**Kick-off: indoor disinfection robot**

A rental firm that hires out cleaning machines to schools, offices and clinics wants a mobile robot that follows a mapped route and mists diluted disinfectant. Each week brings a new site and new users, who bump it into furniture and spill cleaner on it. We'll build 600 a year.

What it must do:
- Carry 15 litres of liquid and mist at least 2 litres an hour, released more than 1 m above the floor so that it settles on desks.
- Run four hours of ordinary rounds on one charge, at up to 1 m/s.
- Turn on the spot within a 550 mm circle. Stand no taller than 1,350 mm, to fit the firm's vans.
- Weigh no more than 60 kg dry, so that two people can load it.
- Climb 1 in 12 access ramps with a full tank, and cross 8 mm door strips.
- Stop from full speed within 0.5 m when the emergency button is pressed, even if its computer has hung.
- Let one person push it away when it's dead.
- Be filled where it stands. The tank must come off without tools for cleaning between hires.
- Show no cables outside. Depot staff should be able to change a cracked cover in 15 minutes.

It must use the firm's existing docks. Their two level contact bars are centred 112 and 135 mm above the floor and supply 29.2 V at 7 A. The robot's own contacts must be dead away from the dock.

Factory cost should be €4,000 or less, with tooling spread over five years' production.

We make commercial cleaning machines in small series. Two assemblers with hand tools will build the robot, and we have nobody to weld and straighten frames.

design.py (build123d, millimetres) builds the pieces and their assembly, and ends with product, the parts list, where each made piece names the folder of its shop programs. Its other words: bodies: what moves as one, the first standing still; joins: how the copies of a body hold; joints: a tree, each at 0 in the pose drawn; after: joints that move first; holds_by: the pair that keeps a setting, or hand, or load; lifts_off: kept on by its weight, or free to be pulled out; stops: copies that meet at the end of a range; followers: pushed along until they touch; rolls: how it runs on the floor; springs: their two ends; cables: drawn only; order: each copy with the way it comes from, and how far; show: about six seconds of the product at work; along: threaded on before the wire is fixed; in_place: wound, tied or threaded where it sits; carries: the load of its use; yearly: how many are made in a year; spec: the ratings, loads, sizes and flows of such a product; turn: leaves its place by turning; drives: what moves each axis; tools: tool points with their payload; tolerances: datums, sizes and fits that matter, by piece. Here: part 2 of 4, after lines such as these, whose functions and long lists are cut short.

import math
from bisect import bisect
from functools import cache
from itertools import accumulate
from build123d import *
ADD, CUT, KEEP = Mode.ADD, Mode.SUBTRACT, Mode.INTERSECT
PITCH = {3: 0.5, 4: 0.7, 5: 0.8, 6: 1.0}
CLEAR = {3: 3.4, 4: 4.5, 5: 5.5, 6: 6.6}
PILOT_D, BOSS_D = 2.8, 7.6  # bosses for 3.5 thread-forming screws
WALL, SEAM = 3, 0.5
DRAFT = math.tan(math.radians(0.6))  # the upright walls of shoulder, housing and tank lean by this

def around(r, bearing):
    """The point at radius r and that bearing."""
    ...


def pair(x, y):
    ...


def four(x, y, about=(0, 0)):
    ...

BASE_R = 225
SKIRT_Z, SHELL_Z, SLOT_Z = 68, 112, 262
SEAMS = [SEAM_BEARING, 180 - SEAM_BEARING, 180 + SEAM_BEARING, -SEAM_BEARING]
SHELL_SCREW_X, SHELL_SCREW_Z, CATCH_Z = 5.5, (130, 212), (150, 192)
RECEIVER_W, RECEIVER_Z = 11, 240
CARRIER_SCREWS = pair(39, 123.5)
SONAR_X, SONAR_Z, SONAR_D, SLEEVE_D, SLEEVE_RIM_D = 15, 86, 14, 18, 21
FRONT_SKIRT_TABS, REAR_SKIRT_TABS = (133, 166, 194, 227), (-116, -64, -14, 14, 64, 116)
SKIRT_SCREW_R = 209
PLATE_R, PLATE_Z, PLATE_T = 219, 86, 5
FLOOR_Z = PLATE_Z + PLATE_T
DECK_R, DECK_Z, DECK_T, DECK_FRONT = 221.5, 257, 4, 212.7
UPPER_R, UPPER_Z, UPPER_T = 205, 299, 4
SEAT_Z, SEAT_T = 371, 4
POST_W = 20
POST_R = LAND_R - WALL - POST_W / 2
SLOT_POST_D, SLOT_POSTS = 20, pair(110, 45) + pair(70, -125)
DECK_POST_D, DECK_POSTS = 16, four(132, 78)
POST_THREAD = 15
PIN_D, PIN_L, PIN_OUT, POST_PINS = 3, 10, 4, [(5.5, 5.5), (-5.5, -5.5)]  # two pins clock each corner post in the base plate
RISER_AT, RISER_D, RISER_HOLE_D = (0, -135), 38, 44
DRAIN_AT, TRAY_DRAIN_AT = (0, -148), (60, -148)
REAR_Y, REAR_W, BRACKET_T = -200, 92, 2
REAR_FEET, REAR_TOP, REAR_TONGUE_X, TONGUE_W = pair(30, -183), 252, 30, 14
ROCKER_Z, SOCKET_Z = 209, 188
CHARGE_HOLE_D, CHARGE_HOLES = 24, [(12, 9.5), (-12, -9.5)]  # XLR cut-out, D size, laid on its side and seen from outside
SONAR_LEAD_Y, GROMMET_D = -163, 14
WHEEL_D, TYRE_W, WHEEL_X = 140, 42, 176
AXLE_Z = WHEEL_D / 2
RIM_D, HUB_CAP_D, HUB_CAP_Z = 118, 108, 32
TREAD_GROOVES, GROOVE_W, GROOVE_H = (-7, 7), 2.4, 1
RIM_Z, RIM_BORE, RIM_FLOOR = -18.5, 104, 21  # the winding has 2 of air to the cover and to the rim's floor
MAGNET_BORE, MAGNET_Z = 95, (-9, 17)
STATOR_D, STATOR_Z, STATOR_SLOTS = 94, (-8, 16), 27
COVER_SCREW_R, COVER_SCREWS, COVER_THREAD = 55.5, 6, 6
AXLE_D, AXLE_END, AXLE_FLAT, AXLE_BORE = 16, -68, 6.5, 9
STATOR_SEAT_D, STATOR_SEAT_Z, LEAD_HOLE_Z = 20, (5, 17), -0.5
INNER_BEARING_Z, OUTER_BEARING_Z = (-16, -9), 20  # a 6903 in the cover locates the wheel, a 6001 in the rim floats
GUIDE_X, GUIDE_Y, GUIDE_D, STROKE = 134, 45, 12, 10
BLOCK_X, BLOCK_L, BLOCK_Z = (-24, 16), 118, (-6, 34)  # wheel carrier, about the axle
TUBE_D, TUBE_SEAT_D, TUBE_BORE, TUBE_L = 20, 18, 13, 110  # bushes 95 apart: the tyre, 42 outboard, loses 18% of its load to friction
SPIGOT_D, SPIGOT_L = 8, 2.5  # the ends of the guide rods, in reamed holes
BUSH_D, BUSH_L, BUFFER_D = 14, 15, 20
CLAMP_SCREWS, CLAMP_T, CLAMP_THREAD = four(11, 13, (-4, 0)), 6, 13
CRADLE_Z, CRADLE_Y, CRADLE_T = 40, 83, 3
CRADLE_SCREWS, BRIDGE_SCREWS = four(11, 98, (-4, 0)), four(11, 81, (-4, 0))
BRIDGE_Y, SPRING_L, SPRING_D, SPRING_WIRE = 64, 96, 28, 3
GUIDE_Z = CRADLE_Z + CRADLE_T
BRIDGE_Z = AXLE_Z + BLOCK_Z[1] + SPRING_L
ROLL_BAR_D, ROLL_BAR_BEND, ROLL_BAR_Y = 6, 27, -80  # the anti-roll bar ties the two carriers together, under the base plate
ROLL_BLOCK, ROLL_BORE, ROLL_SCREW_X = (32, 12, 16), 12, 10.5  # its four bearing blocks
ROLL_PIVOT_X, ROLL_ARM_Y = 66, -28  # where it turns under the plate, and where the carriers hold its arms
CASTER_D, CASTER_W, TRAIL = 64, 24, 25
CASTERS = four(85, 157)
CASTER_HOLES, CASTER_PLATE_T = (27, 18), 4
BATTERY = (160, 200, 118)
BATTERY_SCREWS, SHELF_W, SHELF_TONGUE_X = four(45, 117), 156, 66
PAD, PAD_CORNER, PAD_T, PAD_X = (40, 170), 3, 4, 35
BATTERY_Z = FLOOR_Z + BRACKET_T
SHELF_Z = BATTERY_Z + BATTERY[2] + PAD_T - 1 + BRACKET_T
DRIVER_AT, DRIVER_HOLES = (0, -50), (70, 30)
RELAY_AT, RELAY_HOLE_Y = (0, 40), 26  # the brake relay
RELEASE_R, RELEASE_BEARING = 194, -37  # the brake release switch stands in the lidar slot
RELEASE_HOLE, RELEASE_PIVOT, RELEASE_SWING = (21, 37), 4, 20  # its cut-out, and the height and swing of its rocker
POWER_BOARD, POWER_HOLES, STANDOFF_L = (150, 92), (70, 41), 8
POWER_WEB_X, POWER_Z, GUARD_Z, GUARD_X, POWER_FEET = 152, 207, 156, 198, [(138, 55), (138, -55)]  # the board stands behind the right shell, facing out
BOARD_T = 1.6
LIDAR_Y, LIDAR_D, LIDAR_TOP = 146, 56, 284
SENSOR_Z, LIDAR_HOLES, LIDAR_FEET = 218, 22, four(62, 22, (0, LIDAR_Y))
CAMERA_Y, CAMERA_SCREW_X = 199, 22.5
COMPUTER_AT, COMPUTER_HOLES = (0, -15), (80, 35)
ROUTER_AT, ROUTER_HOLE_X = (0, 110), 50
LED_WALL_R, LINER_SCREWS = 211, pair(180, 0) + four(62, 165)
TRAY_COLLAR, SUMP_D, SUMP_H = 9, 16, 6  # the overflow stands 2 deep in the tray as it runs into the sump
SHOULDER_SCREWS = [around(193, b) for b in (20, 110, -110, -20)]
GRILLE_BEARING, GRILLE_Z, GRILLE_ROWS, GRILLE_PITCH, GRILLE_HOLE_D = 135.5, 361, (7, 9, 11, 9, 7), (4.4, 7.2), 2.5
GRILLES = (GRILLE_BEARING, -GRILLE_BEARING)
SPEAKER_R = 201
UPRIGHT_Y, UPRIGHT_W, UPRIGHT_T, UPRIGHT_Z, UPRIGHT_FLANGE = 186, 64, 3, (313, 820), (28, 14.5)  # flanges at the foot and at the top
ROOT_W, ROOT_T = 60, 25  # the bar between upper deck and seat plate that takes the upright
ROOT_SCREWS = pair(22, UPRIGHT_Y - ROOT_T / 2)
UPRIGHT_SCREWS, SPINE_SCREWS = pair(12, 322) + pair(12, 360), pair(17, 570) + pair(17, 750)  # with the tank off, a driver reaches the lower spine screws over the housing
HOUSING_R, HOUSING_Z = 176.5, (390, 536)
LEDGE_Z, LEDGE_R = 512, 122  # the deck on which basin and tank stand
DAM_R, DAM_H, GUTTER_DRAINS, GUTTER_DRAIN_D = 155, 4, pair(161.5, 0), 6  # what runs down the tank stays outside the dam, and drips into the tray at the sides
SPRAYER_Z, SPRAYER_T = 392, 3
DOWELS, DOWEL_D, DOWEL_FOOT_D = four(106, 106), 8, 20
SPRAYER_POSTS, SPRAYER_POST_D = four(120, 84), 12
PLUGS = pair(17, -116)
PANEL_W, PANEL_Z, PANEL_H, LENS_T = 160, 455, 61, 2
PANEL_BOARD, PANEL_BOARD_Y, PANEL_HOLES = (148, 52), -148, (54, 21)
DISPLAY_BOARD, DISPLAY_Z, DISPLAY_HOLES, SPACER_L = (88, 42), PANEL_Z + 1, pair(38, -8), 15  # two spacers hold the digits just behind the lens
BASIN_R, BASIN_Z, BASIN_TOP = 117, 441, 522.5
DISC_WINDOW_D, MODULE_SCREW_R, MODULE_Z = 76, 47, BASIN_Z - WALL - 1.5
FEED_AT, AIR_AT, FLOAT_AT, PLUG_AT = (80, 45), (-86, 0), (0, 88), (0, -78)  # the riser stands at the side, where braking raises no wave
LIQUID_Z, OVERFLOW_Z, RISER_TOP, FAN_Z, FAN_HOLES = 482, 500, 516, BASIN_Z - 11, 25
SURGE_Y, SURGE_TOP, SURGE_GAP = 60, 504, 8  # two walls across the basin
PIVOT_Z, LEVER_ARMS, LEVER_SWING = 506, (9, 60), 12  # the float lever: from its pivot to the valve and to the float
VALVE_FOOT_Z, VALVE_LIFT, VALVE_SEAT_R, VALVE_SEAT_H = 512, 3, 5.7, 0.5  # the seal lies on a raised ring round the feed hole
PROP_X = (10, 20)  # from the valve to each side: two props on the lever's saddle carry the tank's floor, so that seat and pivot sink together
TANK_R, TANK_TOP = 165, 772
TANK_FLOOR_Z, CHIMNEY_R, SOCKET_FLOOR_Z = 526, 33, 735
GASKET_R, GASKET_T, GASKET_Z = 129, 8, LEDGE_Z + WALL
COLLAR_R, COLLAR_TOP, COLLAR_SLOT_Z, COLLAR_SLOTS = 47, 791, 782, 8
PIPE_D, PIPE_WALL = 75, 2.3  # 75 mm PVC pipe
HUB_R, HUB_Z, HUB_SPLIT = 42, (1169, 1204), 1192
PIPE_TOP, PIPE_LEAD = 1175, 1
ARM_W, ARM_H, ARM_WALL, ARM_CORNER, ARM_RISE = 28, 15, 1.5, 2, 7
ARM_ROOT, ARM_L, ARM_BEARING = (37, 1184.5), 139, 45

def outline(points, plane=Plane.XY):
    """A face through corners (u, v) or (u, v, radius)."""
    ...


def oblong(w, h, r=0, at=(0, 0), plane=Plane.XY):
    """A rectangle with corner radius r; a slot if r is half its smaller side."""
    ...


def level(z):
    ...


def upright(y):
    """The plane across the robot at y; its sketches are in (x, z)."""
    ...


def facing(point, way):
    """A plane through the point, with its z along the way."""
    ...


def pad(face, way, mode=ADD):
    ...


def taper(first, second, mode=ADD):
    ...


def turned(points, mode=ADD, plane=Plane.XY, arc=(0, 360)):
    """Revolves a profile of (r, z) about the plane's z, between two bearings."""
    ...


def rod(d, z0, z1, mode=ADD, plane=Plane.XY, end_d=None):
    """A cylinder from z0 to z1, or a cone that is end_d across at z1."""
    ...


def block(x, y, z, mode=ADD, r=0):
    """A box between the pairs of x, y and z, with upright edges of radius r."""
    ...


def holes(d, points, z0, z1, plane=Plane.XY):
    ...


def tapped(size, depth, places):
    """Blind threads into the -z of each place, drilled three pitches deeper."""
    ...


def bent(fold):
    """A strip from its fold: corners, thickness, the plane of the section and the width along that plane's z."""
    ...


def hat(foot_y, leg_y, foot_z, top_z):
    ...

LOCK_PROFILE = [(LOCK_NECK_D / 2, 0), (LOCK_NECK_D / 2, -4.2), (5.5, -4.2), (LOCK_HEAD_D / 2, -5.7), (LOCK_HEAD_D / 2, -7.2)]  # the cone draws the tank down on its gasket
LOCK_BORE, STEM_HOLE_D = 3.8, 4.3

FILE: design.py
def make_tank_stud():
    with BuildPart() as part:
        turned([(LOCK_BORE / 2, 0), *LOCK_PROFILE, (LOCK_BORE / 2, LOCK_PROFILE[-1][1])])
    return part.part


def collar_slots():
    """The two slots that look toward -y."""
    return [oblong(20, 5.5, 2.75, at, upright(-30)) for at in pair(COLLAR_R * math.sin(math.pi / COLLAR_SLOTS), COLLAR_SLOT_Z - TANK_TOP)]


def make_collar():
    """Cemented on the pipe, it comes off with it; pushed home, it closes the gland of the O-ring."""
    bore, h = PIPE_D / 2 + 0.03, COLLAR_TOP - TANK_TOP
    with BuildPart() as part:
        turned([(COLLAR_R, 0), (COLLAR_R - 0.3, h, 2), (bore + 1, h), (bore + 0.17, h - 0.8), (bore, 0), (bore + 2.6, 0), (bore + 2.9, h - 2.5), (COLLAR_R - 2.6, h - 2.5), (COLLAR_R - 2.3, 0)])
        with BuildPart(mode=Mode.PRIVATE) as slots:
            with PolarLocations(0, COLLAR_SLOTS // 2):
                for slot in collar_slots():
                    pad(slot, (0, -20, 0))
            rod(2 * (bore + 4), 0, h, CUT)
        add(slots.part, mode=CUT)
    return part.part


def make_mist_pipe():
    with BuildPart() as part:
        rod(PIPE_D, 0, PIPE_TOP - SOCKET_FLOOR_Z)
        chamfer(part.edges().sort_by(Axis.Z)[0], PIPE_LEAD)
        rod(PIPE_D - 2 * PIPE_WALL, 0, PIPE_TOP - SOCKET_FLOOR_Z, CUT)
    return part.part


ARM = Plane(origin=(ARM_ROOT[0], 0, ARM_ROOT[1]), x_dir=(0, 1, 0), z_dir=(math.cos(math.radians(ARM_RISE)), 0, math.sin(math.radians(ARM_RISE))))
MOUTH_R = HUB_R + 3


def make_mist_arm():
    with BuildPart() as part:
        block((-ARM_W / 2, ARM_W / 2), (-ARM_H / 2, ARM_H / 2), (0, ARM_L), r=ARM_CORNER)
        block((ARM_WALL - ARM_W / 2, ARM_W / 2 - ARM_WALL), (ARM_WALL - ARM_H / 2, ARM_H / 2 - ARM_WALL), (0, ARM_L), CUT, ARM_CORNER - ARM_WALL)
    return part.part


def arm_seat():
    """The room of an arm in hub and cap: open toward their joint, for draft."""
    w, h = ARM_W / 2 + 0.05, ARM_H / 2 + 0.05
    return outline([(-w, -h), (w, -h), (w + 0.2, h), (-w - 0.2, h)], ARM.offset(-8))


def make_head_hub():
    """Sits on the pipe; the four arms lie in its mouths."""
    low, socket, w = HUB_Z[0], PIPE_D / 2 + 0.05, ARM_W / 2 + 2.5
    with BuildPart() as part:
        rod(2 * HUB_R - 0.4, low, HUB_SPLIT, end_d=2 * HUB_R + 0.2)
        with PolarLocations(0, 4):
            taper(oblong(14, 2 * w, 0, (MOUTH_R - 7, 0), level(PIPE_TOP + 0.4)), oblong(14.5, 2 * w + 0.5, 0, (MOUTH_R - 7, 0), level(HUB_SPLIT)))
        turned([(0, low), (socket + 0.7, low), (socket + 0.08, low + 0.6), (socket, PIPE_TOP), (socket - 1.5, PIPE_TOP), (socket - 1.45, PIPE_TOP + 1.6), (HUB_R - 3.2, PIPE_TOP + 3),
                (HUB_R - 3, HUB_SPLIT), (0, HUB_SPLIT)], CUT)
        with PolarLocations(0, 4):
            pad(arm_seat(), ARM.z_dir * 30, CUT)
            block((30, 50), (-ARM_W / 2 - 0.25, ARM_W / 2 + 0.25), (HUB_SPLIT - 1.2, HUB_SPLIT), CUT)
    return part.part


def make_head_cap():
    top, w = HUB_Z[1], ARM_W / 2 + 2.75
    with BuildPart() as part:
        turned([(0, HUB_SPLIT), (HUB_R + 0.1, HUB_SPLIT), (HUB_R - 0.1, top, 1.5), (0, top)])
        with PolarLocations(0, 4):
            block((MOUTH_R - 10, MOUTH_R + 0.25), (-w, w), (HUB_SPLIT, HUB_SPLIT + WALL))
        rod(2 * HUB_R - 6, HUB_SPLIT, top - 2.5, CUT, end_d=2 * HUB_R - 6.4)
        with PolarLocations(0, 4):
            pad(arm_seat(), ARM.z_dir * 30, CUT)
    return part.part


# ---------------------------------------------------------------- frame

def strip_plane(x):
    """The plane along the robot at x; its sketches are in (y, z)."""
    return Plane.YZ.offset(x)


CRADLE = (hat(107, CRADLE_Y, PLATE_Z - CRADLE_T, CRADLE_Z), CRADLE_T, strip_plane(BLOCK_X[0]), BLOCK_X[1] - BLOCK_X[0])
BRIDGE = (hat(90, BRIDGE_Y, FLOOR_Z, BRIDGE_Z), CRADLE_T, strip_plane(BLOCK_X[0]), BLOCK_X[1] - BLOCK_X[0])
TRAY_X, TRAY_Y = BATTERY[0] / 2 + SEAM + BRACKET_T, 126
BATTERY_TRAY = ([(-TRAY_X, FLOOR_Z + 22), (-TRAY_X, FLOOR_Z), (TRAY_X, FLOOR_Z), (TRAY_X, FLOOR_Z + 22)], BRACKET_T, upright(TRAY_Y), 2 * TRAY_Y)
GATE_Y = BATTERY[1] / 2 + SEAM
BATTERY_SHELF = ([(-TRAY_Y, BATTERY_Z), (-GATE_Y, BATTERY_Z), (-GATE_Y, SHELF_Z - BRACKET_T), (GATE_Y + 9, SHELF_Z - BRACKET_T)], BRACKET_T, strip_plane(-SHELF_W / 2), SHELF_W)
BATTERY_GATE = ([(GATE_Y, SHELF_Z + 6), (GATE_Y, BATTERY_Z), (TRAY_Y, BATTERY_Z)], BRACKET_T, strip_plane(-SHELF_W / 2), SHELF_W)
LIDAR_BRACKET = (hat(71, 50, DECK_Z - BRACKET_T, SENSOR_Z - BRACKET_T), BRACKET_T, upright(LIDAR_Y + 34), 68)
POWER_BRACKET = ([(POWER_WEB_X - 24, DECK_Z - BRACKET_T), (POWER_WEB_X, DECK_Z - BRACKET_T), (POWER_WEB_X, GUARD_Z), (GUARD_X, GUARD_Z)], BRACKET_T, upright(POWER_BOARD[0] / 2 + 2), POWER_BOARD[0] + 4)
REAR_BRACKET = ([(REAR_Y, DECK_Z + 3), (REAR_Y, FLOOR_Z), (-173, FLOOR_Z)], BRACKET_T, strip_plane(-REAR_W / 2), REAR_W)
SPEAKER_BRACKET = ([(-SPEAKER_R, 370), (-SPEAKER_R, UPPER_Z + UPPER_T), (25 - SPEAKER_R, UPPER_Z + UPPER_T)], BRACKET_T, strip_plane(-18), 36)
UPRIGHT = ([(s * UPRIGHT_W / 2, UPRIGHT_Y + y) for s, y in ((-1, UPRIGHT_FLANGE[0]), (-1, 0), (1, 0), (1, UPRIGHT_FLANGE[0]))], UPRIGHT_T, level(UPRIGHT_Z[0]), UPRIGHT_Z[1] - UPRIGHT_Z[0])

GROMMETS = [DRAIN_AT] + pair(SONAR_X, SONAR_LEAD_Y)
CORNER_POSTS = [around(POST_R, b) for b in SEAMS]
CASTER_SCREWS = [p for caster in CASTERS for p in four(*CASTER_HOLES, caster)]
CORNER_PINS = [tuple((Rot(0, 0, b) * Pos(x, y - POST_R)).position)[:2] for b in SEAMS for x, y in POST_PINS]
CHARGE_SCREWS = [(x, SOCKET_Z + z) for x, z in CHARGE_HOLES]
SKIRT_SCREWS = [around(SKIRT_SCREW_R, b) for b in FRONT_SKIRT_TABS + REAR_SKIRT_TABS]
RECEIVER_SCREWS, SPEAKER_SCREWS, SPEAKER_FEET = pair(11, RECEIVER_Z), pair(10, GRILLE_Z), pair(9, 16 - SPEAKER_R)
COMPUTER_SCREWS, ROUTER_SCREWS = four(*COMPUTER_HOLES, COMPUTER_AT), pair(ROUTER_HOLE_X, ROUTER_AT[1])
DRIVER_SCREWS, RELAY_SCREWS = four(*DRIVER_HOLES, DRIVER_AT), [(RELAY_AT[0], RELAY_AT[1] + s * RELAY_HOLE_Y) for s in (1, -1)]
POWER_SCREWS = four(*POWER_HOLES, (0, POWER_Z))
ROLL_SCREWS = four(ROLL_PIVOT_X, ROLL_SCREW_X, (0, ROLL_BAR_Y))
RELEASE = Rot(0, 0, RELEASE_BEARING) * Pos(0, -RELEASE_R, DECK_Z + DECK_T)
LIDAR_SCREWS, CAMERA_SCREWS = four(LIDAR_HOLES, LIDAR_HOLES, (0, LIDAR_Y)), pair(CAMERA_SCREW_X, CAMERA_Y)


def both_sides(points):
    """Points about the right guide line, and the same turned round to the left."""
    return [(s * (GUIDE_X + x), s * y) for s in (1, -1) for x, y in points]


def make_base_plate():
    z = (PLATE_Z, FLOOR_Z)
    with BuildPart() as part:
        rod(2 * PLATE_R, *z)
        with PolarLocations(0, 2):
            pad(outline([(230, -77), (230, 77), (150.5, 77, 3), (150.5, 62, 3), (84, 62, 6), (84, -62, 6), (150.5, -62, 3), (150.5, -77, 3)], level(PLATE_Z)), (0, 0, PLATE_T), CUT)
        block((-30, 30), (-230, REAR_Y - 1), z, CUT, 4)
        holes(CLEAR[6], CORNER_POSTS, *z)
        holes(PIN_D + 0.1, CORNER_PINS, *z)
        holes(5, CASTER_SCREWS + both_sides(CRADLE_SCREWS + BRIDGE_SCREWS) + BATTERY_SCREWS + REAR_FEET, *z)
        holes(4, SKIRT_SCREWS + ROLL_SCREWS, *z)
        holes(GROMMET_D, GROMMETS, *z)
    return part.part


CORNER_POST_L, PIN_SEAT = DECK_Z - FLOOR_Z, PIN_L - PIN_OUT + 1
SHELL_THREAD, SHELL_THREADS = 7, [(x, -POST_W / 2, z - FLOOR_Z) for z in SHELL_SCREW_Z for x in (-SHELL_SCREW_X, SHELL_SCREW_X)]


def make_corner_post():
    with BuildPart() as part:
        block((-POST_W / 2, POST_W / 2), (-POST_W / 2, POST_W / 2), (0, CORNER_POST_L))
        tapped(6, POST_THREAD, [facing((0, 0, 0), (0, 0, -1)), facing((0, 0, CORNER_POST_L), (0, 0, 1))])
        tapped(3, SHELL_THREAD, [facing(at, (0, -1, 0)) for at in SHELL_THREADS])
        with Locations(*POST_PINS):
            turned([(0, 0), (PIN_D / 2, 0), (PIN_D / 2, PIN_SEAT), (0, PIN_SEAT + 0.3 * PIN_D)], CUT)
    return part.part


def make_lidar_deck():
    """Its black top is the floor of the lidar slot."""
    z = (DECK_Z, DECK_Z + DECK_T)
    with BuildPart() as part:
        rod(2 * DECK_R, *z)
        block((-DECK_R, DECK_R), (DECK_FRONT, BASE_R), z, CUT)
        pad(oblong(*RELEASE_HOLE, plane=Plane(RELEASE)), (0, 0, -DECK_T), CUT)
        holes(CLEAR[6], CORNER_POSTS + SLOT_POSTS, *z)
        holes(LIDAR_D + 3, [(0, LIDAR_Y)], *z)
        holes(RISER_HOLE_D, [RISER_AT], *z)
        holes(4, LIDAR_FEET + POWER_FEET, *z)
        with Locations(*pair(REAR_TONGUE_X, REAR_Y + BRACKET_T / 2)):
            block((-TONGUE_W / 2 - 1, TONGUE_W / 2 + 1), (-1.5, 1.5), z, CUT)
    return part.part


def post(d, length, size):
    """A round post, tapped at both ends."""
    with BuildPart() as part:
        rod(d, 0, length)
        chamfer(part.edges().filter_by(GeomType.CIRCLE), 0.5)
        if length < 3 * POST_THREAD:
            rod(size - PITCH[size], 0, length, CUT)
        tapped(size, POST_THREAD, [facing((0, 0, 0), (0, 0, -1)), facing((0, 0, length), (0, 0, 1))])
    return part.part


SLOT_POST = (SLOT_POST_D, UPPER_Z - DECK_Z - DECK_T, 6)
DECK_POST = (DECK_POST_D, SEAT_Z - UPPER_Z - UPPER_T, 6)
SPRAYER_POST = (SPRAYER_POST_D, LEDGE_Z - WALL - SPRAYER_Z - SPRAYER_T, 5)


def make_slot_post():
    return post(*SLOT_POST)


def make_deck_post():
    return post(*DECK_POST)


def make_sprayer_post():
    return post(*SPRAYER_POST)


def make_upper_deck():
    z = (UPPER_Z, UPPER_Z + UPPER_T)
    with BuildPart() as part:
        rod(2 * UPPER_R, *z)
        holes(CLEAR[6], SLOT_POSTS + DECK_POSTS + ROOT_SCREWS, *z)
        holes(RISER_HOLE_D, [RISER_AT], *z)
        holes(4.5, LINER_SCREWS, *z)
        holes(4, COMPUTER_SCREWS + ROUTER_SCREWS, *z)
        for bearing in GRILLES:
            holes(4, SPEAKER_FEET, *z, Plane.XY.rotated((0, 0, bearing)))
    return part.part


def make_seat_plate():
    """Takes the sprayer's dowels, the shoulder's screws and the top of the spine's root."""
    z = (SEAT_Z, SEAT_Z + SEAT_T)
    half = [(26, -160, 6), (26, -194, 6), (80, -194, 12), (194, -50, 20), (194, 80, 12), (40, UPRIGHT_Y - 1, 20)]
    with BuildPart() as part:
        pad(outline(half + [(-x, y, r) for x, y, r in half[::-1]], level(SEAT_Z)), (0, 0, SEAT_T))
        holes(CLEAR[6], DECK_POSTS + ROOT_SCREWS, *z)
        holes(CLEAR[5], DOWELS, *z)
        holes(4, SHOULDER_SCREWS, *z)
        holes(SUMP_D, [TRAY_DRAIN_AT], *z)
        holes(120, [(0, 0)], *z)
        pad(oblong(66, 32, 16, (0, PLUGS[0][1]), level(SEAT_Z)), (0, 0, SEAT_T), CUT)
    return part.part


ROOT_L = DECK_POST[1]
ROOT_ENDS = [facing((x, 0, z), (0, 0, way)) for x, _ in ROOT_SCREWS for z, way in ((0, -1), (ROOT_L, 1))]
ROOT_FACE = [facing((x, ROOT_T / 2, z - UPPER_Z - UPPER_T), (0, 1, 0)) for x, z in UPRIGHT_SCREWS]


def make_spine_root():
    with BuildPart() as part:
        block((-ROOT_W / 2, ROOT_W / 2), (-ROOT_T / 2, ROOT_T / 2), (0, ROOT_L))
        tapped(6, POST_THREAD, ROOT_ENDS + ROOT_FACE)
    return part.part


def make_spine_upright():
    """A channel that tapers with its load: 50 MPa under the 100 N at the screen that would tip the robot."""
    deep, shallow = (UPRIGHT_Y + flange for flange in UPRIGHT_FLANGE)
    with BuildPart() as part:
        bent(UPRIGHT)
        pad(outline([(deep, SPINE_SCREWS[0][1]), (deep, UPRIGHT_Z[1]), (shallow, UPRIGHT_Z[1])], strip_plane(-UPRIGHT_W)), (2 * UPRIGHT_W, 0, 0), CUT)
        holes(CLEAR[6], UPRIGHT_SCREWS, -UPRIGHT_T, 0, upright(UPRIGHT_Y))
        holes(4.2, SPINE_SCREWS, -UPRIGHT_T, 0, upright(UPRIGHT_Y))
    return part.part


def make_battery_tray():
    with BuildPart() as part:
        bent(BATTERY_TRAY)
        holes(CLEAR[5], BATTERY_SCREWS, FLOOR_Z, BATTERY_Z)
    return part.part


def tongues(x, width):
    """What is cut from an edge of that width to leave a tongue at each side: pairs of x."""
    near, far = x - TONGUE_W / 2, x + TONGUE_W / 2
    return (-width / 2, -far), (-near, near), (far, width / 2)


def make_battery_shelf():
    """Holds the battery down on foam pads, and carries the driver and the brake relay; its tongues lie in the gate."""
    z = (SHELF_Z - BRACKET_T, SHELF_Z)
    with BuildPart() as part:
        bent(BATTERY_SHELF)
        for x in tongues(SHELF_TONGUE_X, SHELF_W):
            block(x, (GATE_Y - 1, TRAY_Y), z, CUT)
        holes(CLEAR[6], BATTERY_SCREWS[2:], BATTERY_Z, BATTERY_Z + BRACKET_T)
        holes(4, DRIVER_SCREWS + RELAY_SCREWS, *z)
    return part.part


def make_battery_gate():
    """With the front and right shells, the front skirt and this gate off, the battery is unplugged and slides out under the lidar."""
    y, ear = (GATE_Y, GATE_Y + BRACKET_T), 2 * SHELF_TONGUE_X - SHELF_W / 2
    with BuildPart() as part:
        bent(BATTERY_GATE)
        block((-ear, ear), y, (SHELF_Z - 8, DECK_Z), CUT)
        with Locations(*pair(SHELF_TONGUE_X, 0)):
            block((-TONGUE_W / 2 - 0.5, TONGUE_W / 2 + 0.5), y, (SHELF_Z - 4, SHELF_Z), CUT)
        holes(CLEAR[6], BATTERY_SCREWS[:2], BATTERY_Z, BATTERY_Z + BRACKET_T)
    return part.part


def make_battery_pad():
    with BuildPart() as part:
        pad(oblong(*PAD, PAD_CORNER), (0, 0, PAD_T))
    return part.part


def make_lidar_bracket():
    z = (SENSOR_Z - BRACKET_T, SENSOR_Z)
    with BuildPart() as part:
        bent(LIDAR_BRACKET)
        block((-40, 40), (LIDAR_Y, CAMERA_Y + 10), z, r=4)
        holes(CLEAR[3], LIDAR_SCREWS + CAMERA_SCREWS, *z)
        holes(CLEAR[4], LIDAR_FEET, DECK_Z - BRACKET_T, DECK_Z)
    return part.part


def make_power_bracket():
    """Hangs from the lidar deck and carries the power board; its lower flange is the wheel's mudguard."""
    with BuildPart() as part:
        bent(POWER_BRACKET)
        holes(CLEAR[4], POWER_FEET, DECK_Z - BRACKET_T, DECK_Z)
        holes(4.2, POWER_SCREWS, 0, BRACKET_T, strip_plane(POWER_WEB_X))
    return part.part


def make_rear_bracket():
    """Carries the charge carrier, the power switch, the charge socket and the dock receiver; its tongues stand in the lidar deck."""
    face = upright(REAR_Y)
    with BuildPart() as part:
        bent(REAR_BRACKET)
        for x in tongues(REAR_TONGUE_X, REAR_W):
            block(x, (REAR_Y, REAR_Y + BRACKET_T), (REAR_TOP, SLOT_Z), CUT)
        holes(CLEAR[5], REAR_FEET, FLOOR_Z, FLOOR_Z + BRACKET_T)
        for w, h, r, z in ((62, 40, 4, 124), (19.2, 12.9, 0, ROCKER_Z)):
            pad(oblong(w, h, r, (0, z), face), (0, BRACKET_T, 0), CUT)
        for d, points in ((3.8, CARRIER_SCREWS), (CHARGE_HOLE_D, [(0, SOCKET_Z)]), (3, CHARGE_SCREWS), (CLEAR[3], RECEIVER_SCREWS), (7, [(0, RECEIVER_Z)])):
            holes(d, points, -BRACKET_T, 0, face)
    return part.part


def make_speaker_bracket():
    with BuildPart() as part:
        bent(SPEAKER_BRACKET)
        holes(CLEAR[4], SPEAKER_FEET, UPPER_Z + UPPER_T, UPPER_Z + UPPER_T + BRACKET_T)
        holes(CLEAR[3], SPEAKER_SCREWS, -BRACKET_T, 0, upright(-SPEAKER_R))
    return part.part


# ---------------------------------------------------------------- suspension

GUIDES = [(0, GUIDE_Y), (0, -GUIDE_Y)]
TUBE_Z, ROD_D, ROD_L = AXLE_Z + BLOCK_Z[0], GUIDE_D - 0.04, BRIDGE_Z - GUIDE_Z
LOWER_BUFFER_L, UPPER_BUFFER_L = TUBE_Z - STROKE - GUIDE_Z, BRIDGE_Z - TUBE_Z - TUBE_L - STROKE
SPRING_COILS, SPRING_FREE = 18, 115  # 56 N at the fitted length: 285 N on the drive wheels, 235 to 400 on the casters, which stay down to 1.8 m/s2 fore and aft and 1.3 sideways
ROD_END = [(SPIGOT_D / 2 - 0.31, -SPIGOT_L), (SPIGOT_D / 2 - 0.01, 0.3 - SPIGOT_L), (SPIGOT_D / 2 - 0.01, 0), (ROD_D / 2 - 0.5, 0), (ROD_D / 2, 0.5)]
TUBE_SEAT = [(TUBE_SEAT_D / 2 - 0.4, 0), (TUBE_SEAT_D / 2 + 0.02, 1.5), (TUBE_SEAT_D / 2 + 0.02, BLOCK_Z[1] - BLOCK_Z[0]), (TUBE_D / 2, BLOCK_Z[1] - BLOCK_Z[0])]
ROLL_BAR_X, ROLL_BAR_Z, ROLL_BAR_TIP = GUIDE_X + BLOCK_X[0] - ROLL_BLOCK[2] / 2, PLATE_Z - ROLL_BLOCK[2] / 2, ROLL_ARM_Y + ROLL_BLOCK[1]
ROLL_THREAD, ROLL_THREADS = 6, [(BLOCK_X[0], ROLL_ARM_Y, ROLL_BAR_Z - AXLE_Z + s * ROLL_SCREW_X) for s in (1, -1)]
BUSH_SEAT = [(BUSH_D / 2 + 0.4, 0), (BUSH_D / 2, 0.6), (BUSH_D / 2, BUSH_L), (TUBE_BORE / 2, BUSH_L)]


def other_end(profile, length):
    return [(r, length - z) for r, z in profile]


def make_guide_rod():
    with BuildPart() as part:
        turned([(0, -SPIGOT_L), *ROD_END, *other_end(ROD_END, ROD_L)[::-1], (0, ROD_L + SPIGOT_L)])
        tapped(5, POST_THREAD, [facing((0, 0, -SPIGOT_L), (0, 0, -1)), facing((0, 0, ROD_L + SPIGOT_L), (0, 0, 1))])
    return part.part


def make_guide_tube():
    """Pressed into the carrier up to its shoulder, with a bush in each end; the spring lies round it."""
    with BuildPart() as part:
        turned([*TUBE_SEAT, (TUBE_D / 2, TUBE_L - 0.5), (TUBE_D / 2 - 0.5, TUBE_L), *other_end(BUSH_SEAT, TUBE_L), *BUSH_SEAT[::-1]])
    return part.part


def make_cradle():
    with BuildPart() as part:
        bent(CRADLE)
        holes(SPIGOT_D, GUIDES, CRADLE_Z, GUIDE_Z)
        holes(CLEAR[6], CLAMP_SCREWS, CRADLE_Z, GUIDE_Z)  # a key reaches the axle clamp through these
        holes(CLEAR[5], CRADLE_SCREWS, PLATE_Z - CRADLE_T, PLATE_Z)
    return part.part


def make_bridge():
    with BuildPart() as part:
        bent(BRIDGE)
        holes(SPIGOT_D, GUIDES, BRIDGE_Z, BRIDGE_Z + CRADLE_T)
        holes(CLEAR[5], BRIDGE_SCREWS, FLOOR_Z, FLOOR_Z + CRADLE_T)
    return part.part


def make_wheel_carrier():
    """Carries the guide tubes; the axle's bore breaks out below, where the clamp plate presses on its flat."""
    with BuildPart() as part:
        block(BLOCK_X, (-BLOCK_L / 2, BLOCK_L / 2), BLOCK_Z)
        holes(TUBE_SEAT_D, GUIDES, *BLOCK_Z)
        chamfer(part.edges().filter_by(GeomType.CIRCLE), 0.3)
        rod(AXLE_D, *BLOCK_X, CUT, Plane.YZ)
        tapped(5, CLAMP_THREAD, [facing((x, y, BLOCK_Z[0]), (0, 0, -1)) for x, y in CLAMP_SCREWS])
        tapped(4, ROLL_THREAD, [facing((x, s * y, z), (-1, 0, 0)) for x, y, z in ROLL_THREADS for s in (1, -1)])  # for the anti-roll bar; one pair serves on the left, one on the right
    return part.part

def make_roll_bar():
    """Both wheels rise together freely; against each other they meet 14 N a mm, so the robot stands on its track of 352."""
    with BuildPart() as part:
        with BuildLine():
            FilletPolyline(*[(s * ROLL_BAR_X, y, ROLL_BAR_Z) for s, y in ((1, ROLL_BAR_TIP), (1, ROLL_BAR_Y), (-1, ROLL_BAR_Y), (-1, ROLL_BAR_TIP))], radius=ROLL_BAR_BEND)
        with BuildSketch(facing((ROLL_BAR_X, ROLL_BAR_TIP, ROLL_BAR_Z), (0, 1, 0))):
            Circle(ROLL_BAR_D / 2)
        sweep()
        chamfer(part.edges().filter_by(GeomType.CIRCLE).group_by(Axis.Y)[-1], 0.5)
    return part.part


def make_roll_block():
    """Its foot is on z = 0, and its bore lies along y."""
    length, w, h = ROLL_BLOCK
    with BuildPart() as part:
        block((-length / 2, length / 2), (-w / 2, w / 2), (0, h))
        holes(ROLL_BORE, [(0, h / 2)], -w / 2, w / 2, upright(0))
        holes(CLEAR[4], pair(ROLL_SCREW_X, 0), 0, h)
    return part.part


def make_roll_bush():
    """Flanged at both ends; its bore flares, so that the bar's arm may tilt."""
    r, seat, half = ROLL_BAR_D / 2, ROLL_BORE / 2, ROLL_BLOCK[1] / 2
    side = [(r - 0.1, 3), (r + 1.1, half + 1.5), (seat + 0.4, half + 1.5), (seat + 1.2, half), (seat + 0.1, half)]
    with BuildPart() as part:
        turned([*side, *other_end(side, 0)[::-1]])
    return part.part


def make_axle_clamp():
    with BuildPart() as part:
        block(BLOCK_X, (-22, 22), (0, CLAMP_T), r=3)
        holes(CLEAR[5], CLAMP_SCREWS, 0, CLAMP_T)
    return part.part


def sleeve(bore, d, length):
    with BuildPart() as part:
        rod(d, 0, length)
        rod(bore, 0, length, CUT)
    return part.part


def make_guide_bush():
    return sleeve(GUIDE_D + 0.04, BUSH_D, BUSH_L)


BUFFER_BORE = GUIDE_D - 0.4


def make_lower_buffer():
    return sleeve(BUFFER_BORE, BUFFER_D, LOWER_BUFFER_L)


def make_upper_buffer():
    return sleeve(BUFFER_BORE, BUFFER_D, UPPER_BUFFER_L)


def make_suspension_spring():
    return sleeve(SPRING_D - 2 * SPRING_WIRE, SPRING_D, SPRING_L)


# ---------------------------------------------------------------- hub motor: z along the axle, outward from the middle of the tyre

FLAT_END, END_PLAY = -26, 1  # the clamp plate butts on the end of the flat; a wave washer lies in the play, and preloads the bearings
ABUTMENT = (20, INNER_BEARING_Z[1], INNER_BEARING_Z[1] + 2.5)  # the shoulder of the cover bearing's inner ring
AXLE_STEPS = [(AXLE_D - 0.02, AXLE_END, -24), (16.99, -24, ABUTMENT[1]), (22, ABUTMENT[2], STATOR_SEAT_Z[0]),
              (STATOR_SEAT_D + 0.05, *STATOR_SEAT_Z), (16, STATOR_SEAT_Z[1], OUTER_BEARING_Z - END_PLAY), (11.99, OUTER_BEARING_Z - END_PLAY, OUTER_BEARING_Z + 8)]  # diameter, from, to
AXLE_SEATS = AXLE_STEPS[1::2]  # tight for the stator; the axle stands still, so both bearings slide on, and their outer rings are the tight ones
AXLE_GROOVE = (16.2, INNER_BEARING_Z[0] - 1.1, INNER_BEARING_Z[0])  # for a circlip DIN 471, 17 x 1
COVER_GROOVE = (31.4, INNER_BEARING_Z[1], INNER_BEARING_Z[1] + 1.3)  # for a circlip DIN 472, 30 x 1.2
AXLE_BORE_END, LEAD_HOLE_D = 4, 8
COVER_Z, SPIGOT_Z, COVER_BOSS_D, COVER_BOSS_Z = RIM_Z - 4, RIM_Z + 6, 46, -5.5
ENCODER_D, ENCODER_SEAT_Z, ENCODER_Z = 55, -10, -4  # the encoder's ring, the step that it lies on, and its board
RING_GROOVE_D, RING_GROOVE_Z = RIM_BORE - 2.3, (RIM_Z + 1.8, RIM_Z + 3.8)
COVER_HOLES = [around(COVER_SCREW_R, 360 * k / COVER_SCREWS) for k in range(COVER_SCREWS)]
RIM_OUTSIDE = [(RIM_D / 2 - 0.5, RIM_Z), (RIM_D / 2, RIM_Z + 0.5), (RIM_D / 2, TYRE_W / 2), (RIM_D / 2 - 1, TYRE_W / 2 + 1), (HUB_CAP_D / 2, TYRE_W / 2 + 1),
               (HUB_CAP_D / 2, HUB_CAP_Z - 2), (HUB_CAP_D / 2 - 2, HUB_CAP_Z)]
RIM_INSIDE = [(RIM_BORE / 2 + 0.6, RIM_Z), (RIM_BORE / 2, RIM_Z + 1), (RIM_BORE / 2, MAGNET_Z[1]), (49, MAGNET_Z[1]), (49, RIM_FLOOR), (14.5, RIM_FLOOR), (13.99, RIM_FLOOR + 0.5),
              (13.99, OUTER_BEARING_Z + 8), (12, OUTER_BEARING_Z + 8), (12, HUB_CAP_Z - 2.5)]
COVER_OUTSIDE = [(RIM_D / 2 - 1, COVER_Z), (RIM_D / 2 - 0.5, COVER_Z + 0.5), (RIM_D / 2 - 0.5, RIM_Z), (RIM_BORE / 2 - 0.03, RIM_Z), (RIM_BORE / 2 - 0.03, SPIGOT_Z - 0.5),
                 (RIM_BORE / 2 - 0.53, SPIGOT_Z), (ENCODER_D / 2 - 1, SPIGOT_Z), (ENCODER_D / 2 - 1, ENCODER_SEAT_Z), (COVER_BOSS_D / 2, ENCODER_SEAT_Z),
                 (COVER_BOSS_D / 2, COVER_BOSS_Z - 0.5), (COVER_BOSS_D / 2 - 0.5, COVER_BOSS_Z)]
COVER_INSIDE = [(15.3, COVER_BOSS_Z), (14.99, COVER_BOSS_Z - 0.5), (14.99, INNER_BEARING_Z[0]), (14, INNER_BEARING_Z[0]), (14, COVER_Z)]  # bearing and seal seats


def axle_profile():
    """The axle's steps from its inner end, with a lead-in on each that something is pushed over."""
    points, widest = [], max(d for d, _, _ in AXLE_STEPS)
    for k, (d, z0, z1) in enumerate(AXLE_STEPS):
        inboard = k < [s[0] for s in AXLE_STEPS].index(widest)
        if d == widest:
            points += [(ABUTMENT[0] / 2, z) for z in ABUTMENT[1:]] + [(d / 2, z0), (d / 2, z1)]
        elif inboard:
            points += [(d / 2 - 0.5, z0)] * (k == 0) + [(d / 2, z0 + 1), (d / 2, z1)]
        else:
            points += [(d / 2, z0), (d / 2, z1 - 1), (d / 2 - 0.5, z1)]
    return points


def groove(d, z0, z1, mouth_d):
    """A turned groove with its floor at d, open as far as mouth_d."""
    turned([(d / 2, z0), (mouth_d / 2, z0), (mouth_d / 2, z1), (d / 2, z1)], CUT)


def make_axle():
    profile = axle_profile()
    with BuildPart() as part:
        turned([(0, AXLE_END), *profile, (0, profile[-1][1])])
        turned([(0, AXLE_END), (AXLE_BORE / 2, AXLE_END), (AXLE_BORE / 2, AXLE_BORE_END), (0, AXLE_BORE_END + 0.3 * AXLE_BORE)], CUT)
        groove(*AXLE_GROOVE, ABUTMENT[0])
        block((-10, 10), (-10, -AXLE_FLAT), (AXLE_END, FLAT_END), CUT)
        rod(LEAD_HOLE_D, 0, 12, CUT, facing((0, 0, LEAD_HOLE_Z), (0, -1, 0)))
    return part.part


def make_rim():
    with BuildPart() as part:
        turned([*RIM_OUTSIDE, (0, HUB_CAP_Z), (0, RIM_INSIDE[-1][1]), *RIM_INSIDE[::-1]])
        tapped(3, COVER_THREAD, [facing((x, y, RIM_Z), (0, 0, -1)) for x, y in COVER_HOLES])
    return part.part


def make_motor_cover():
    with BuildPart() as part:
        turned(COVER_OUTSIDE + COVER_INSIDE)
        groove(RING_GROOVE_D, *RING_GROOVE_Z, RIM_BORE)
        groove(*COVER_GROOVE, ABUTMENT[0])
        holes(CLEAR[3], COVER_HOLES, COVER_Z, RIM_Z)
    return part.part


def make_tyre():
    r, half, bead = WHEEL_D / 2, TYRE_W / 2, RIM_D / 2 + 2
    with BuildPart() as part:
        turned([(RIM_D / 2, -half), (bead, -half), (bead + 0.8, 0.8 - half), (r, 0.8 - half, 7.5), (r, half - 0.8, 7.5), (bead + 0.8, half - 0.8), (bead, half), (RIM_D / 2, half)])
        with Locations(*[(0, 0, z) for z in TREAD_GROOVES]):
            turned([(r, -GROOVE_W / 2), (r, GROOVE_W / 2), (r - GROOVE_H, GROOVE_W / 4), (r - GROOVE_H, -GROOVE_W / 4)], CUT)
    return part.part


YOKE_R, TOOTH_W, SHOE_R = 33, 4, 44.5
WEB_Z = (9, 12)


def make_stator_core():
    with BuildPart() as part:
        turned([(STATOR_SEAT_D / 2, STATOR_SEAT_Z[0]), (15, STATOR_SEAT_Z[0]), (15, WEB_Z[0]), (YOKE_R - 4, WEB_Z[0]), (YOKE_R - 4, STATOR_Z[0]), (YOKE_R, STATOR_Z[0]),
                (YOKE_R, STATOR_Z[1]), (YOKE_R - 4, STATOR_Z[1]), (YOKE_R - 4, WEB_Z[1]), (15, WEB_Z[1]), (15, STATOR_SEAT_Z[1]), (STATOR_SEAT_D / 2, STATOR_SEAT_Z[1])])
        with PolarLocations(0, STATOR_SLOTS):
            pad(outline([(YOKE_R - 1, -TOOTH_W / 2), (SHOE_R, -TOOTH_W / 2), (SHOE_R + 0.8, -4.4), (48, -4.4), (48, 4.4), (SHOE_R + 0.8, 4.4), (SHOE_R, TOOTH_W / 2), (YOKE_R - 1, TOOTH_W / 2)],
                        level(STATOR_Z[0])), (0, 0, STATOR_Z[1] - STATOR_Z[0]))
        rod(STATOR_D, -20, 20, KEEP)
    return part.part


def make_stator_winding():
    length, middle = STATOR_Z[1] - STATOR_Z[0], (0, sum(STATOR_Z) / 2)
    with BuildPart() as part:
        with PolarLocations(0, STATOR_SLOTS):
            pad(oblong(7.4, length + 5, 3, middle, strip_plane(YOKE_R + 0.5)), (SHOE_R - YOKE_R - 0.6, 0, 0))
        turned([(36, STATOR_Z[1] + 1.5), (39, STATOR_Z[1] + 1.5), (39, STATOR_Z[1] + 3), (36, STATOR_Z[1] + 3)])
        with PolarLocations(0, STATOR_SLOTS):
            block((YOKE_R, SHOE_R), (-TOOTH_W / 2, TOOTH_W / 2), STATOR_Z, CUT)
    return part.part


def make_magnet_ring():
    """A steel ring with 30 magnets bonded inside, drawn as one solid."""
    with BuildPart() as part:
        rod(RIM_BORE - 0.06, *MAGNET_Z)
        rod(MAGNET_BORE, *MAGNET_Z, CUT)
        with PolarLocations(0, 30):
            block((45, MAGNET_BORE / 2 + 2), (-0.4, 0.4), MAGNET_Z, CUT)
    return part.part


def make_encoder_board():
    """Reads the encoder ring; three pillars stand it on the stator's web."""
    with BuildPart() as part:
        turned([(17, ENCODER_Z), (28.5, ENCODER_Z), (28.5, ENCODER_Z + BOARD_T), (17, ENCODER_Z + BOARD_T)])
        with PolarLocations(23, 3, 90):
            rod(5, ENCODER_Z + BOARD_T, WEB_Z[0])
        block((23.5, 28), (-3, 3), (ENCODER_Z - 1, ENCODER_Z))
    return part.part


def make_encoder_ring():
    return sleeve(COVER_BOSS_D + 0.06, ENCODER_D, 4.4)


def make_shaft_seal():
    with BuildPart() as part:
        turned([(14.05, 0), (14.05, 4), (12.6, 4), (12.6, 1.4), (10.2, 1.4), (10.2, 3.4), (8.4, 3.4), (8.4, 2.4), (9.2, 0)])
    return part.part


def make_wave_washer():
    """Three waves in 0.25 strip, 0.3 higher than the room that it has."""
    rise = (END_PLAY + 0.3 - 0.25) / 2
    wave = lambda r: Edge.make_spline([(*around(r, 15 * k), rise * math.cos(math.radians(45 * k)) - 0.125) for k in range(24)], periodic=True)
    with BuildPart() as part:
        pad(Face.make_surface_from_curves(wave(6.1), wave(8)), (0, 0, 0.25))
    return part.part


def circlip(groove_d, width, lug, t):
    """Width and lug count outward from the groove's floor; in a bore they are negative. The ring is drawn of one width."""
    r = groove_d / 2
    with BuildPart() as part:
        turned([(r, 0), (r + width, 0), (r + width, t), (r, t)], arc=(10, 350))
        for arc in ((10, 30), (330, 350)):
            turned([(r, 0), (r + lug, 0), (r + lug, t), (r, t)], arc=arc)
        holes(1.7, [around(r + 0.55 * lug, b) for b in (20, -20)], 0, t)
    return part.part


def inner_ring(bore, shoulder, width):
    return sleeve(bore, shoulder, width)


def outer_ring(shoulder, d, width):
    with BuildPart() as part:
        add(sleeve(shoulder + 0.5, d, width))
        chamfer(part.edges().filter_by(GeomType.CIRCLE).group_by(SortBy.RADIUS)[-1], 0.3)
    return part.part


def o_ring(bore, cord):
    with BuildPart() as part:
        Torus((bore + cord) / 2, cord / 2)
    return part.part


# ---------------------------------------------------------------- casters: the origin on the floor under the swivel, the wheel toward +y

RACE_Z, FORK_X = 76, CASTER_W / 2 + 1


def make_caster_plate():
    with BuildPart() as part:
        block((-34, 34), (-25, 25), (PLATE_Z - CASTER_PLATE_T, PLATE_Z), r=7)
        rod(42, RACE_Z, PLATE_Z - CASTER_PLATE_T)
        turned([(0, RACE_Z), (6, RACE_Z), (6, RACE_Z - 5), (11, RACE_Z - 5), (11, RACE_Z - 7), (0, RACE_Z - 7)])
        holes(CLEAR[5], four(*CASTER_HOLES), PLATE_Z - CASTER_PLATE_T, PLATE_Z)
    return part.part


def make_caster_fork():
    axle = Plane(origin=(0, TRAIL, CASTER_D / 2), z_dir=(1, 0, 0))
    with BuildPart() as horn:
        turned([(20, 30), (22.5, 30), (22.5, RACE_Z - 8), (20, RACE_Z - 8)], arc=(-133, 133))
        pad(outline([(-24, 20), (-24, 61), (-4, 42, 12), (24, 40), (24, 20)], strip_plane(-25)), (50, 0, 0), CUT)
    with BuildPart() as part:
        turned([(6.05, RACE_Z - 0.05), (23, RACE_Z - 0.05, 2), (23, RACE_Z - 10), (13, RACE_Z - 10), (13, RACE_Z - 4.95), (6.05, RACE_Z - 4.95)])
        for x in (FORK_X, -FORK_X - 2.5):
            pad(outline([(-17, 70), (TRAIL + 9, 70), (TRAIL + 12, 26, 7), (TRAIL - 4, 20, 8), (-17, 62, 6)], strip_plane(x)), (2.5, 0, 0))
        block((-FORK_X, FORK_X), (17, TRAIL + 9), (RACE_Z - 10, 70))
        add(horn.part)
        rod(8, -FORK_X - 9, FORK_X + 3, plane=axle)
        for start in (FORK_X + 2.5, -FORK_X - 7):
            with BuildSketch(axle.offset(start)):
                RegularPolygon(7, 6)
            extrude(amount=4.5)
    return part.part


def make_caster_wheel():
    r, half = CASTER_D / 2, CASTER_W / 2
    side = [(4.04, half + 0.9), (9, half + 0.9), (10, half - 3), (21, half - 3), (22, half), (r, half, 8), (r, GROOVE_W / 2), (r - 1.5, GROOVE_W / 4)]
    with BuildPart() as part:
        turned([*side, *[(p[0], -p[1], *p[2:]) for p in side[::-1]]])
    return part.part


# ---------------------------------------------------------------- atomizer

MODULE_SCREWS, BAFFLE_SCREWS = [around(MODULE_SCREW_R, 30 + 60 * k) for k in range(6)], [around(MODULE_SCREW_R, 120 * k) for k in range(3)]
FAN_SCREWS = four(FAN_HOLES, FAN_HOLES, AIR_AT)
BAFFLE_T, BASIN_FLANGE_R, MODULE_RING_T = 2.4, 136, 4
BAFFLE_Z = BASIN_Z + MODULE_RING_T
VALVE_SPRING_D, VALVE_WIRE, VALVE_SPRING_COILS, VALVE_SPRING_FREE = 6.8, 0.4, 8, 15.5  # 0.4 N when shut, and a full tank adds 0.25
MODULE_GASKET, TANK_GASKET, VALVE_SEAL = (DISC_WINDOW_D, 108, 2), (2 * (BASIN_R + WALL), 2 * GASKET_R + 10, GASKET_T), (2.8, 20, 2)  # bore, diameter, thickness
DRAIN_D, DRAIN_END = 6, 404  # the nozzle under the standpipe passes 24 ml/s or more, three times the open valve, and no more than the drip tray drains
STANDPIPE_BORE, STANDPIPE_D, STANDPIPE_Z = 10, 14, BASIN_Z - 12
VALVE_SPRING_L, SEAL_Z = TANK_FLOOR_Z - VALVE_FOOT_Z - 2, TANK_FLOOR_Z + WALL + VALVE_SEAT_H - VALVE_FOOT_Z
STEM_STOP = TANK_FLOOR_Z - VALVE_FOOT_Z - VALVE_LIFT
STEM_PROFILE = [(5, 0), (5, 2), (2.7, 2), (2.7, STEM_STOP), (2, STEM_STOP), (2, SEAL_Z + 2.5), (1.2, SEAL_Z + 5)]
STEM_GROOVE = (VALVE_SEAL[0], SEAL_Z, SEAL_Z + VALVE_SEAL[2])  # diameter, from, to
DOWEL_STEP, DOWEL_PIN = SPRAYER_Z - SEAT_Z - SEAT_T, SPRAYER_T - 0.5
DOWEL_PROFILE = [(DOWEL_D / 2 - 0.5, DOWEL_STEP + DOWEL_PIN), (DOWEL_D / 2, DOWEL_STEP + DOWEL_PIN - 0.5), (DOWEL_D / 2, DOWEL_STEP), (DOWEL_FOOT_D / 2 - 0.5, DOWEL_STEP), (DOWEL_FOOT_D / 2, DOWEL_STEP - 0.5)]
PIVOT_AT, BELL_AT = (FEED_AT[0], FEED_AT[1] - LEVER_ARMS[0]), (FEED_AT[0], FEED_AT[1] - sum(LEVER_ARMS))
BELL_D, BELL_Z, LEVER_W, LEVER_T, TRUNNION_D, FLOAT_T = 60, LIQUID_Z - 7, 11, 4, 3.6, 12


def make_sprayer_plate():
    z = (SPRAYER_Z, SPRAYER_Z + SPRAYER_T)
    with BuildPart() as part:
        rod(2 * HOUSING_R - 9, *z)
        holes(DOWEL_D + 0.4, DOWELS, *z)
        holes(CLEAR[5], SPRAYER_POSTS, *z)
        holes(16.2, PLUGS, *z)
        holes(14, [PLUG_AT, *GUTTER_DRAINS], *z)
        with Locations(*[(AIR_AT[0] / 2, y) for y in range(-56, 57, 16)]):  # air inlet
            pad(oblong(150, 8, 4, plane=level(SPRAYER_Z)), (0, 0, SPRAYER_T), CUT)
    return part.part


def make_dowel():
    """Screwed to the seat plate from below; the sprayer plate is screwed down on its shoulder."""
    with BuildPart() as part:
        turned([(2.5, 0), (2.5, DOWEL_STEP + DOWEL_PIN), *DOWEL_PROFILE, (DOWEL_FOOT_D / 2, 0.5), (DOWEL_FOOT_D / 2 - 0.5, 0)])
    return part.part


def fin(size, at, top):
    """A drafted wall on the basin's floor, of that size at its top."""
    grow = 2 * DRAFT * (top - BASIN_Z)
    taper(oblong(size[0] + grow, size[1] + grow, 0, at, level(BASIN_Z)), oblong(*size, 0, at, level(top)))


def make_basin():
    """The tub under the tank, with the fan's riser, two surge walls, the saddle of the float lever with its props, and the standpipe's socket."""
    under, flange, (x, y) = BASIN_Z - WALL, LEDGE_Z + WALL, PIVOT_AT
    swing, reach, cheek = math.radians(LEVER_SWING), 16, LEVER_W / 2 + 1.3
    with BuildPart() as walls:
        for at in four(SURGE_GAP / 2 + 55, SURGE_Y):
            fin((110, 1.5), at, SURGE_TOP)
        turned([(0, BASIN_Z), (BASIN_R + 0.5, BASIN_Z, 2), (BASIN_R + 1.5, SURGE_TOP), (0, SURGE_TOP)], KEEP)
    with BuildPart() as part:
        turned([(DISC_WINDOW_D / 2, under), (BASIN_R + WALL, under, 5), (BASIN_R + WALL + 0.9, LEDGE_Z), (BASIN_FLANGE_R, LEDGE_Z), (BASIN_FLANGE_R, flange), (BASIN_R + WALL + 0.8, flange),
                (BASIN_R + WALL + 0.7, BASIN_TOP), (BASIN_R + 0.95, BASIN_TOP), (BASIN_R, BASIN_Z, 2), (DISC_WINDOW_D / 2, BASIN_Z)])
        with Locations(*[Location((u, v, 0), (0, 0, math.degrees(math.atan2(v, u)))) for u, v in SPRAYER_POSTS]):
            pad(outline([(-14, -11), (7, -8, 6), (7, 8, 6), (-14, 11)], level(LEDGE_Z)), (0, 0, WALL))
        add(walls.part)
        with Locations(AIR_AT):
            turned([(25.9, FAN_Z), (28, FAN_Z), (28.1, under), (28.1, BASIN_Z), (27.3, RISER_TOP), (25, RISER_TOP)])
            turned([(0, FAN_Z), (25.9, FAN_Z), (25, RISER_TOP), (0, RISER_TOP)], CUT)
        with Locations(*FAN_SCREWS):
            rod(BOSS_D - 0.2, FAN_Z, under + 1, end_d=BOSS_D)
            rod(PILOT_D, FAN_Z, under + 0.5, CUT)
        for s in (1, -1):
            fin((1.8, reach + 14), (x + s * cheek, y + 7 - reach / 2), PIVOT_Z + 4.5)
            fin((PROP_X[1] - cheek, 1.4), (x + s * (PROP_X[1] + cheek) / 2, FEED_AT[1]), PIVOT_Z + 4.5)
            fin((PROP_X[1] - PROP_X[0], 1.4), (x + s * sum(PROP_X) / 2, FEED_AT[1]), TANK_FLOOR_Z)
        fin((LEVER_W + 2, 1.6), (x, y - reach + 0.8), PIVOT_Z - reach * math.tan(swing) - LEVER_T / 2 / math.cos(swing))
        half, floor = TRUNNION_D / 2 + 0.2, PIVOT_Z - TRUNNION_D / 2
        pad(outline([(y - half, floor, 1.8), (y + half, floor, 1.8), (y + half + 0.1, PIVOT_Z + 5), (y - half - 0.1, PIVOT_Z + 5)], strip_plane(x - 10)), (20, 0, 0), CUT)
        holes(CLEAR[5], SPRAYER_POSTS, LEDGE_Z, flange)
        holes(CLEAR[4], MODULE_SCREWS, under, BASIN_Z)
        holes(10.2, [FLOAT_AT], under, BASIN_Z)
        with Locations(PLUG_AT):
            r, nozzle = STANDPIPE_D / 2 - 0.3, DRAIN_D / 2
            turned([(0, under), (r + 2.4, under), (r + 2.2, STANDPIPE_Z - 2.2, 1.5), (nozzle + 2.2, STANDPIPE_Z - 4), (nozzle + 1.9, DRAIN_END), (0, DRAIN_END)])
            turned([(0, BASIN_Z), (r + 0.7, BASIN_Z), (r + 0.1, BASIN_Z - 1), (r, STANDPIPE_Z), (STANDPIPE_BORE / 2, STANDPIPE_Z), (nozzle + 0.25, STANDPIPE_Z - 2), (nozzle, DRAIN_END), (0, DRAIN_END)], CUT)
    return part.part


def make_float_lever():
    """As the level falls, the bell's 24 g lift the valve's stem with up to 1.6 N. It lifts out of its saddle for cleaning."""
    r, top, (x, y) = BELL_D / 2, PIVOT_Z + LEVER_T / 2, PIVOT_AT
    with BuildPart() as part:
        block((x - LEVER_W / 2, x + LEVER_W / 2), (BELL_AT[1], FEED_AT[1] + LEVER_W / 2), (top - LEVER_T, top), r=2)
        with Locations(BELL_AT):
            turned([(0, BELL_Z), (r - 0.35, BELL_Z), (r, PIVOT_Z), (r - 0.1, top, 1), (0, top)])
            turned([(0, BELL_Z), (r - WALL, BELL_Z), (r - WALL - 0.35, top - WALL, 1), (0, top - WALL)], CUT)
        rod(TRUNNION_D, -10, 10, plane=facing((x, y, PIVOT_Z), (1, 0, 0)))
        with Locations(FEED_AT):  # the stem rides up this cone as the tank is turned home
            turned([(0, top), (LEVER_W / 2 - 0.3, top), (1.2, VALVE_FOOT_Z, 1), (0, VALVE_FOOT_Z)])
            rod(6, top - LEVER_T, top + 1, CUT, end_d=2.5)
    return part.part


def make_float():
    """Closed-cell foam that stops the bell's mouth."""
    return stud(BELL_D - 2 * WALL + 1, FLOAT_T)


def make_module_ring():
    """Spreads the screws' load over the basin's floor, which then bears 1.5 MPa, and carries the baffle."""
    with BuildPart() as part:
        add(sleeve(*MODULE_GASKET[:2], MODULE_RING_T))
        holes(CLEAR[4], MODULE_SCREWS, 0, MODULE_RING_T)
        holes(4, BAFFLE_SCREWS, 0, MODULE_RING_T)
    return part.part


BAFFLE_WALL = [(42.8, BAFFLE_Z), (39.6, LIQUID_Z + 17), (34, RISER_TOP), (33.8, TANK_FLOOR_Z - 2)]


def baffle_window():
    return outline([(-33, BAFFLE_Z), (33, BAFFLE_Z), (30, LIQUID_Z + 15, 4), (-30, LIQUID_Z + 15, 4)], upright(15))


def make_baffle():
    """A bell over the discs: the air comes in by three windows just over the liquid, and lifts the mist into the chimney."""
    with BuildPart() as part:
        turned(BAFFLE_WALL + [(r - BAFFLE_T, z) for r, z in BAFFLE_WALL[::-1]])
        with PolarLocations(0, 3):
            pad(baffle_window(), (0, 35, 0), CUT)
        with PolarLocations(0, 3):
            pad(outline([(-6, -41), (6, -41), (6, -MODULE_SCREW_R - 6, 4), (-6, -MODULE_SCREW_R - 6, 4)], level(BAFFLE_Z)), (0, 0, BAFFLE_T))
        holes(CLEAR[4], BAFFLE_SCREWS, BAFFLE_Z, BAFFLE_Z + BAFFLE_T)
    return part.part


def make_module_gasket():
    with BuildPart() as part:
        add(sleeve(*MODULE_GASKET))
        holes(CLEAR[4], MODULE_SCREWS, 0, MODULE_GASKET[2])
    return part.part


def make_drain_plug():
    """A standpipe: its top is the overflow, should the valve stay open; pulled, it drains the basin."""
    return sleeve(STANDPIPE_BORE, STANDPIPE_D, OVERFLOW_Z - STANDPIPE_Z)


def make_tank_gasket():
    return sleeve(*TANK_GASKET)


def make_valve_stem():
    with BuildPart() as part:
        turned([(0, 0), *STEM_PROFILE, (0, STEM_PROFILE[-1][1])])
        add(sleeve(STEM_GROOVE[0], 8, STEM_GROOVE[2] - STEM_GROOVE[1]).moved(Pos(0, 0, STEM_GROOVE[1])), mode=CUT)
    return part.part


def make_valve_seal():
    return sleeve(*VALVE_SEAL)


def make_valve_spring():
    return sleeve(VALVE_SPRING_D - 2 * VALVE_WIRE, VALVE_SPRING_D, VALVE_SPRING_L)


# ---------------------------------------------------------------- boards

def board(size, spots, corner):
    with BuildPart() as part:
        block((-size[0] / 2, size[0] / 2), (-size[1] / 2, size[1] / 2), (0, BOARD_T), r=corner)
        holes(3.2, spots, 0, BOARD_T)
    return part.part


POWER_CORNER, PANEL_CORNER, DISPLAY_CORNER = 3, 5, 3
SPACERS = [(x, DISPLAY_Z - PANEL_Z + y) for x, y in DISPLAY_HOLES]
DISPLAY_Y = PANEL_BOARD_Y - SPACER_L
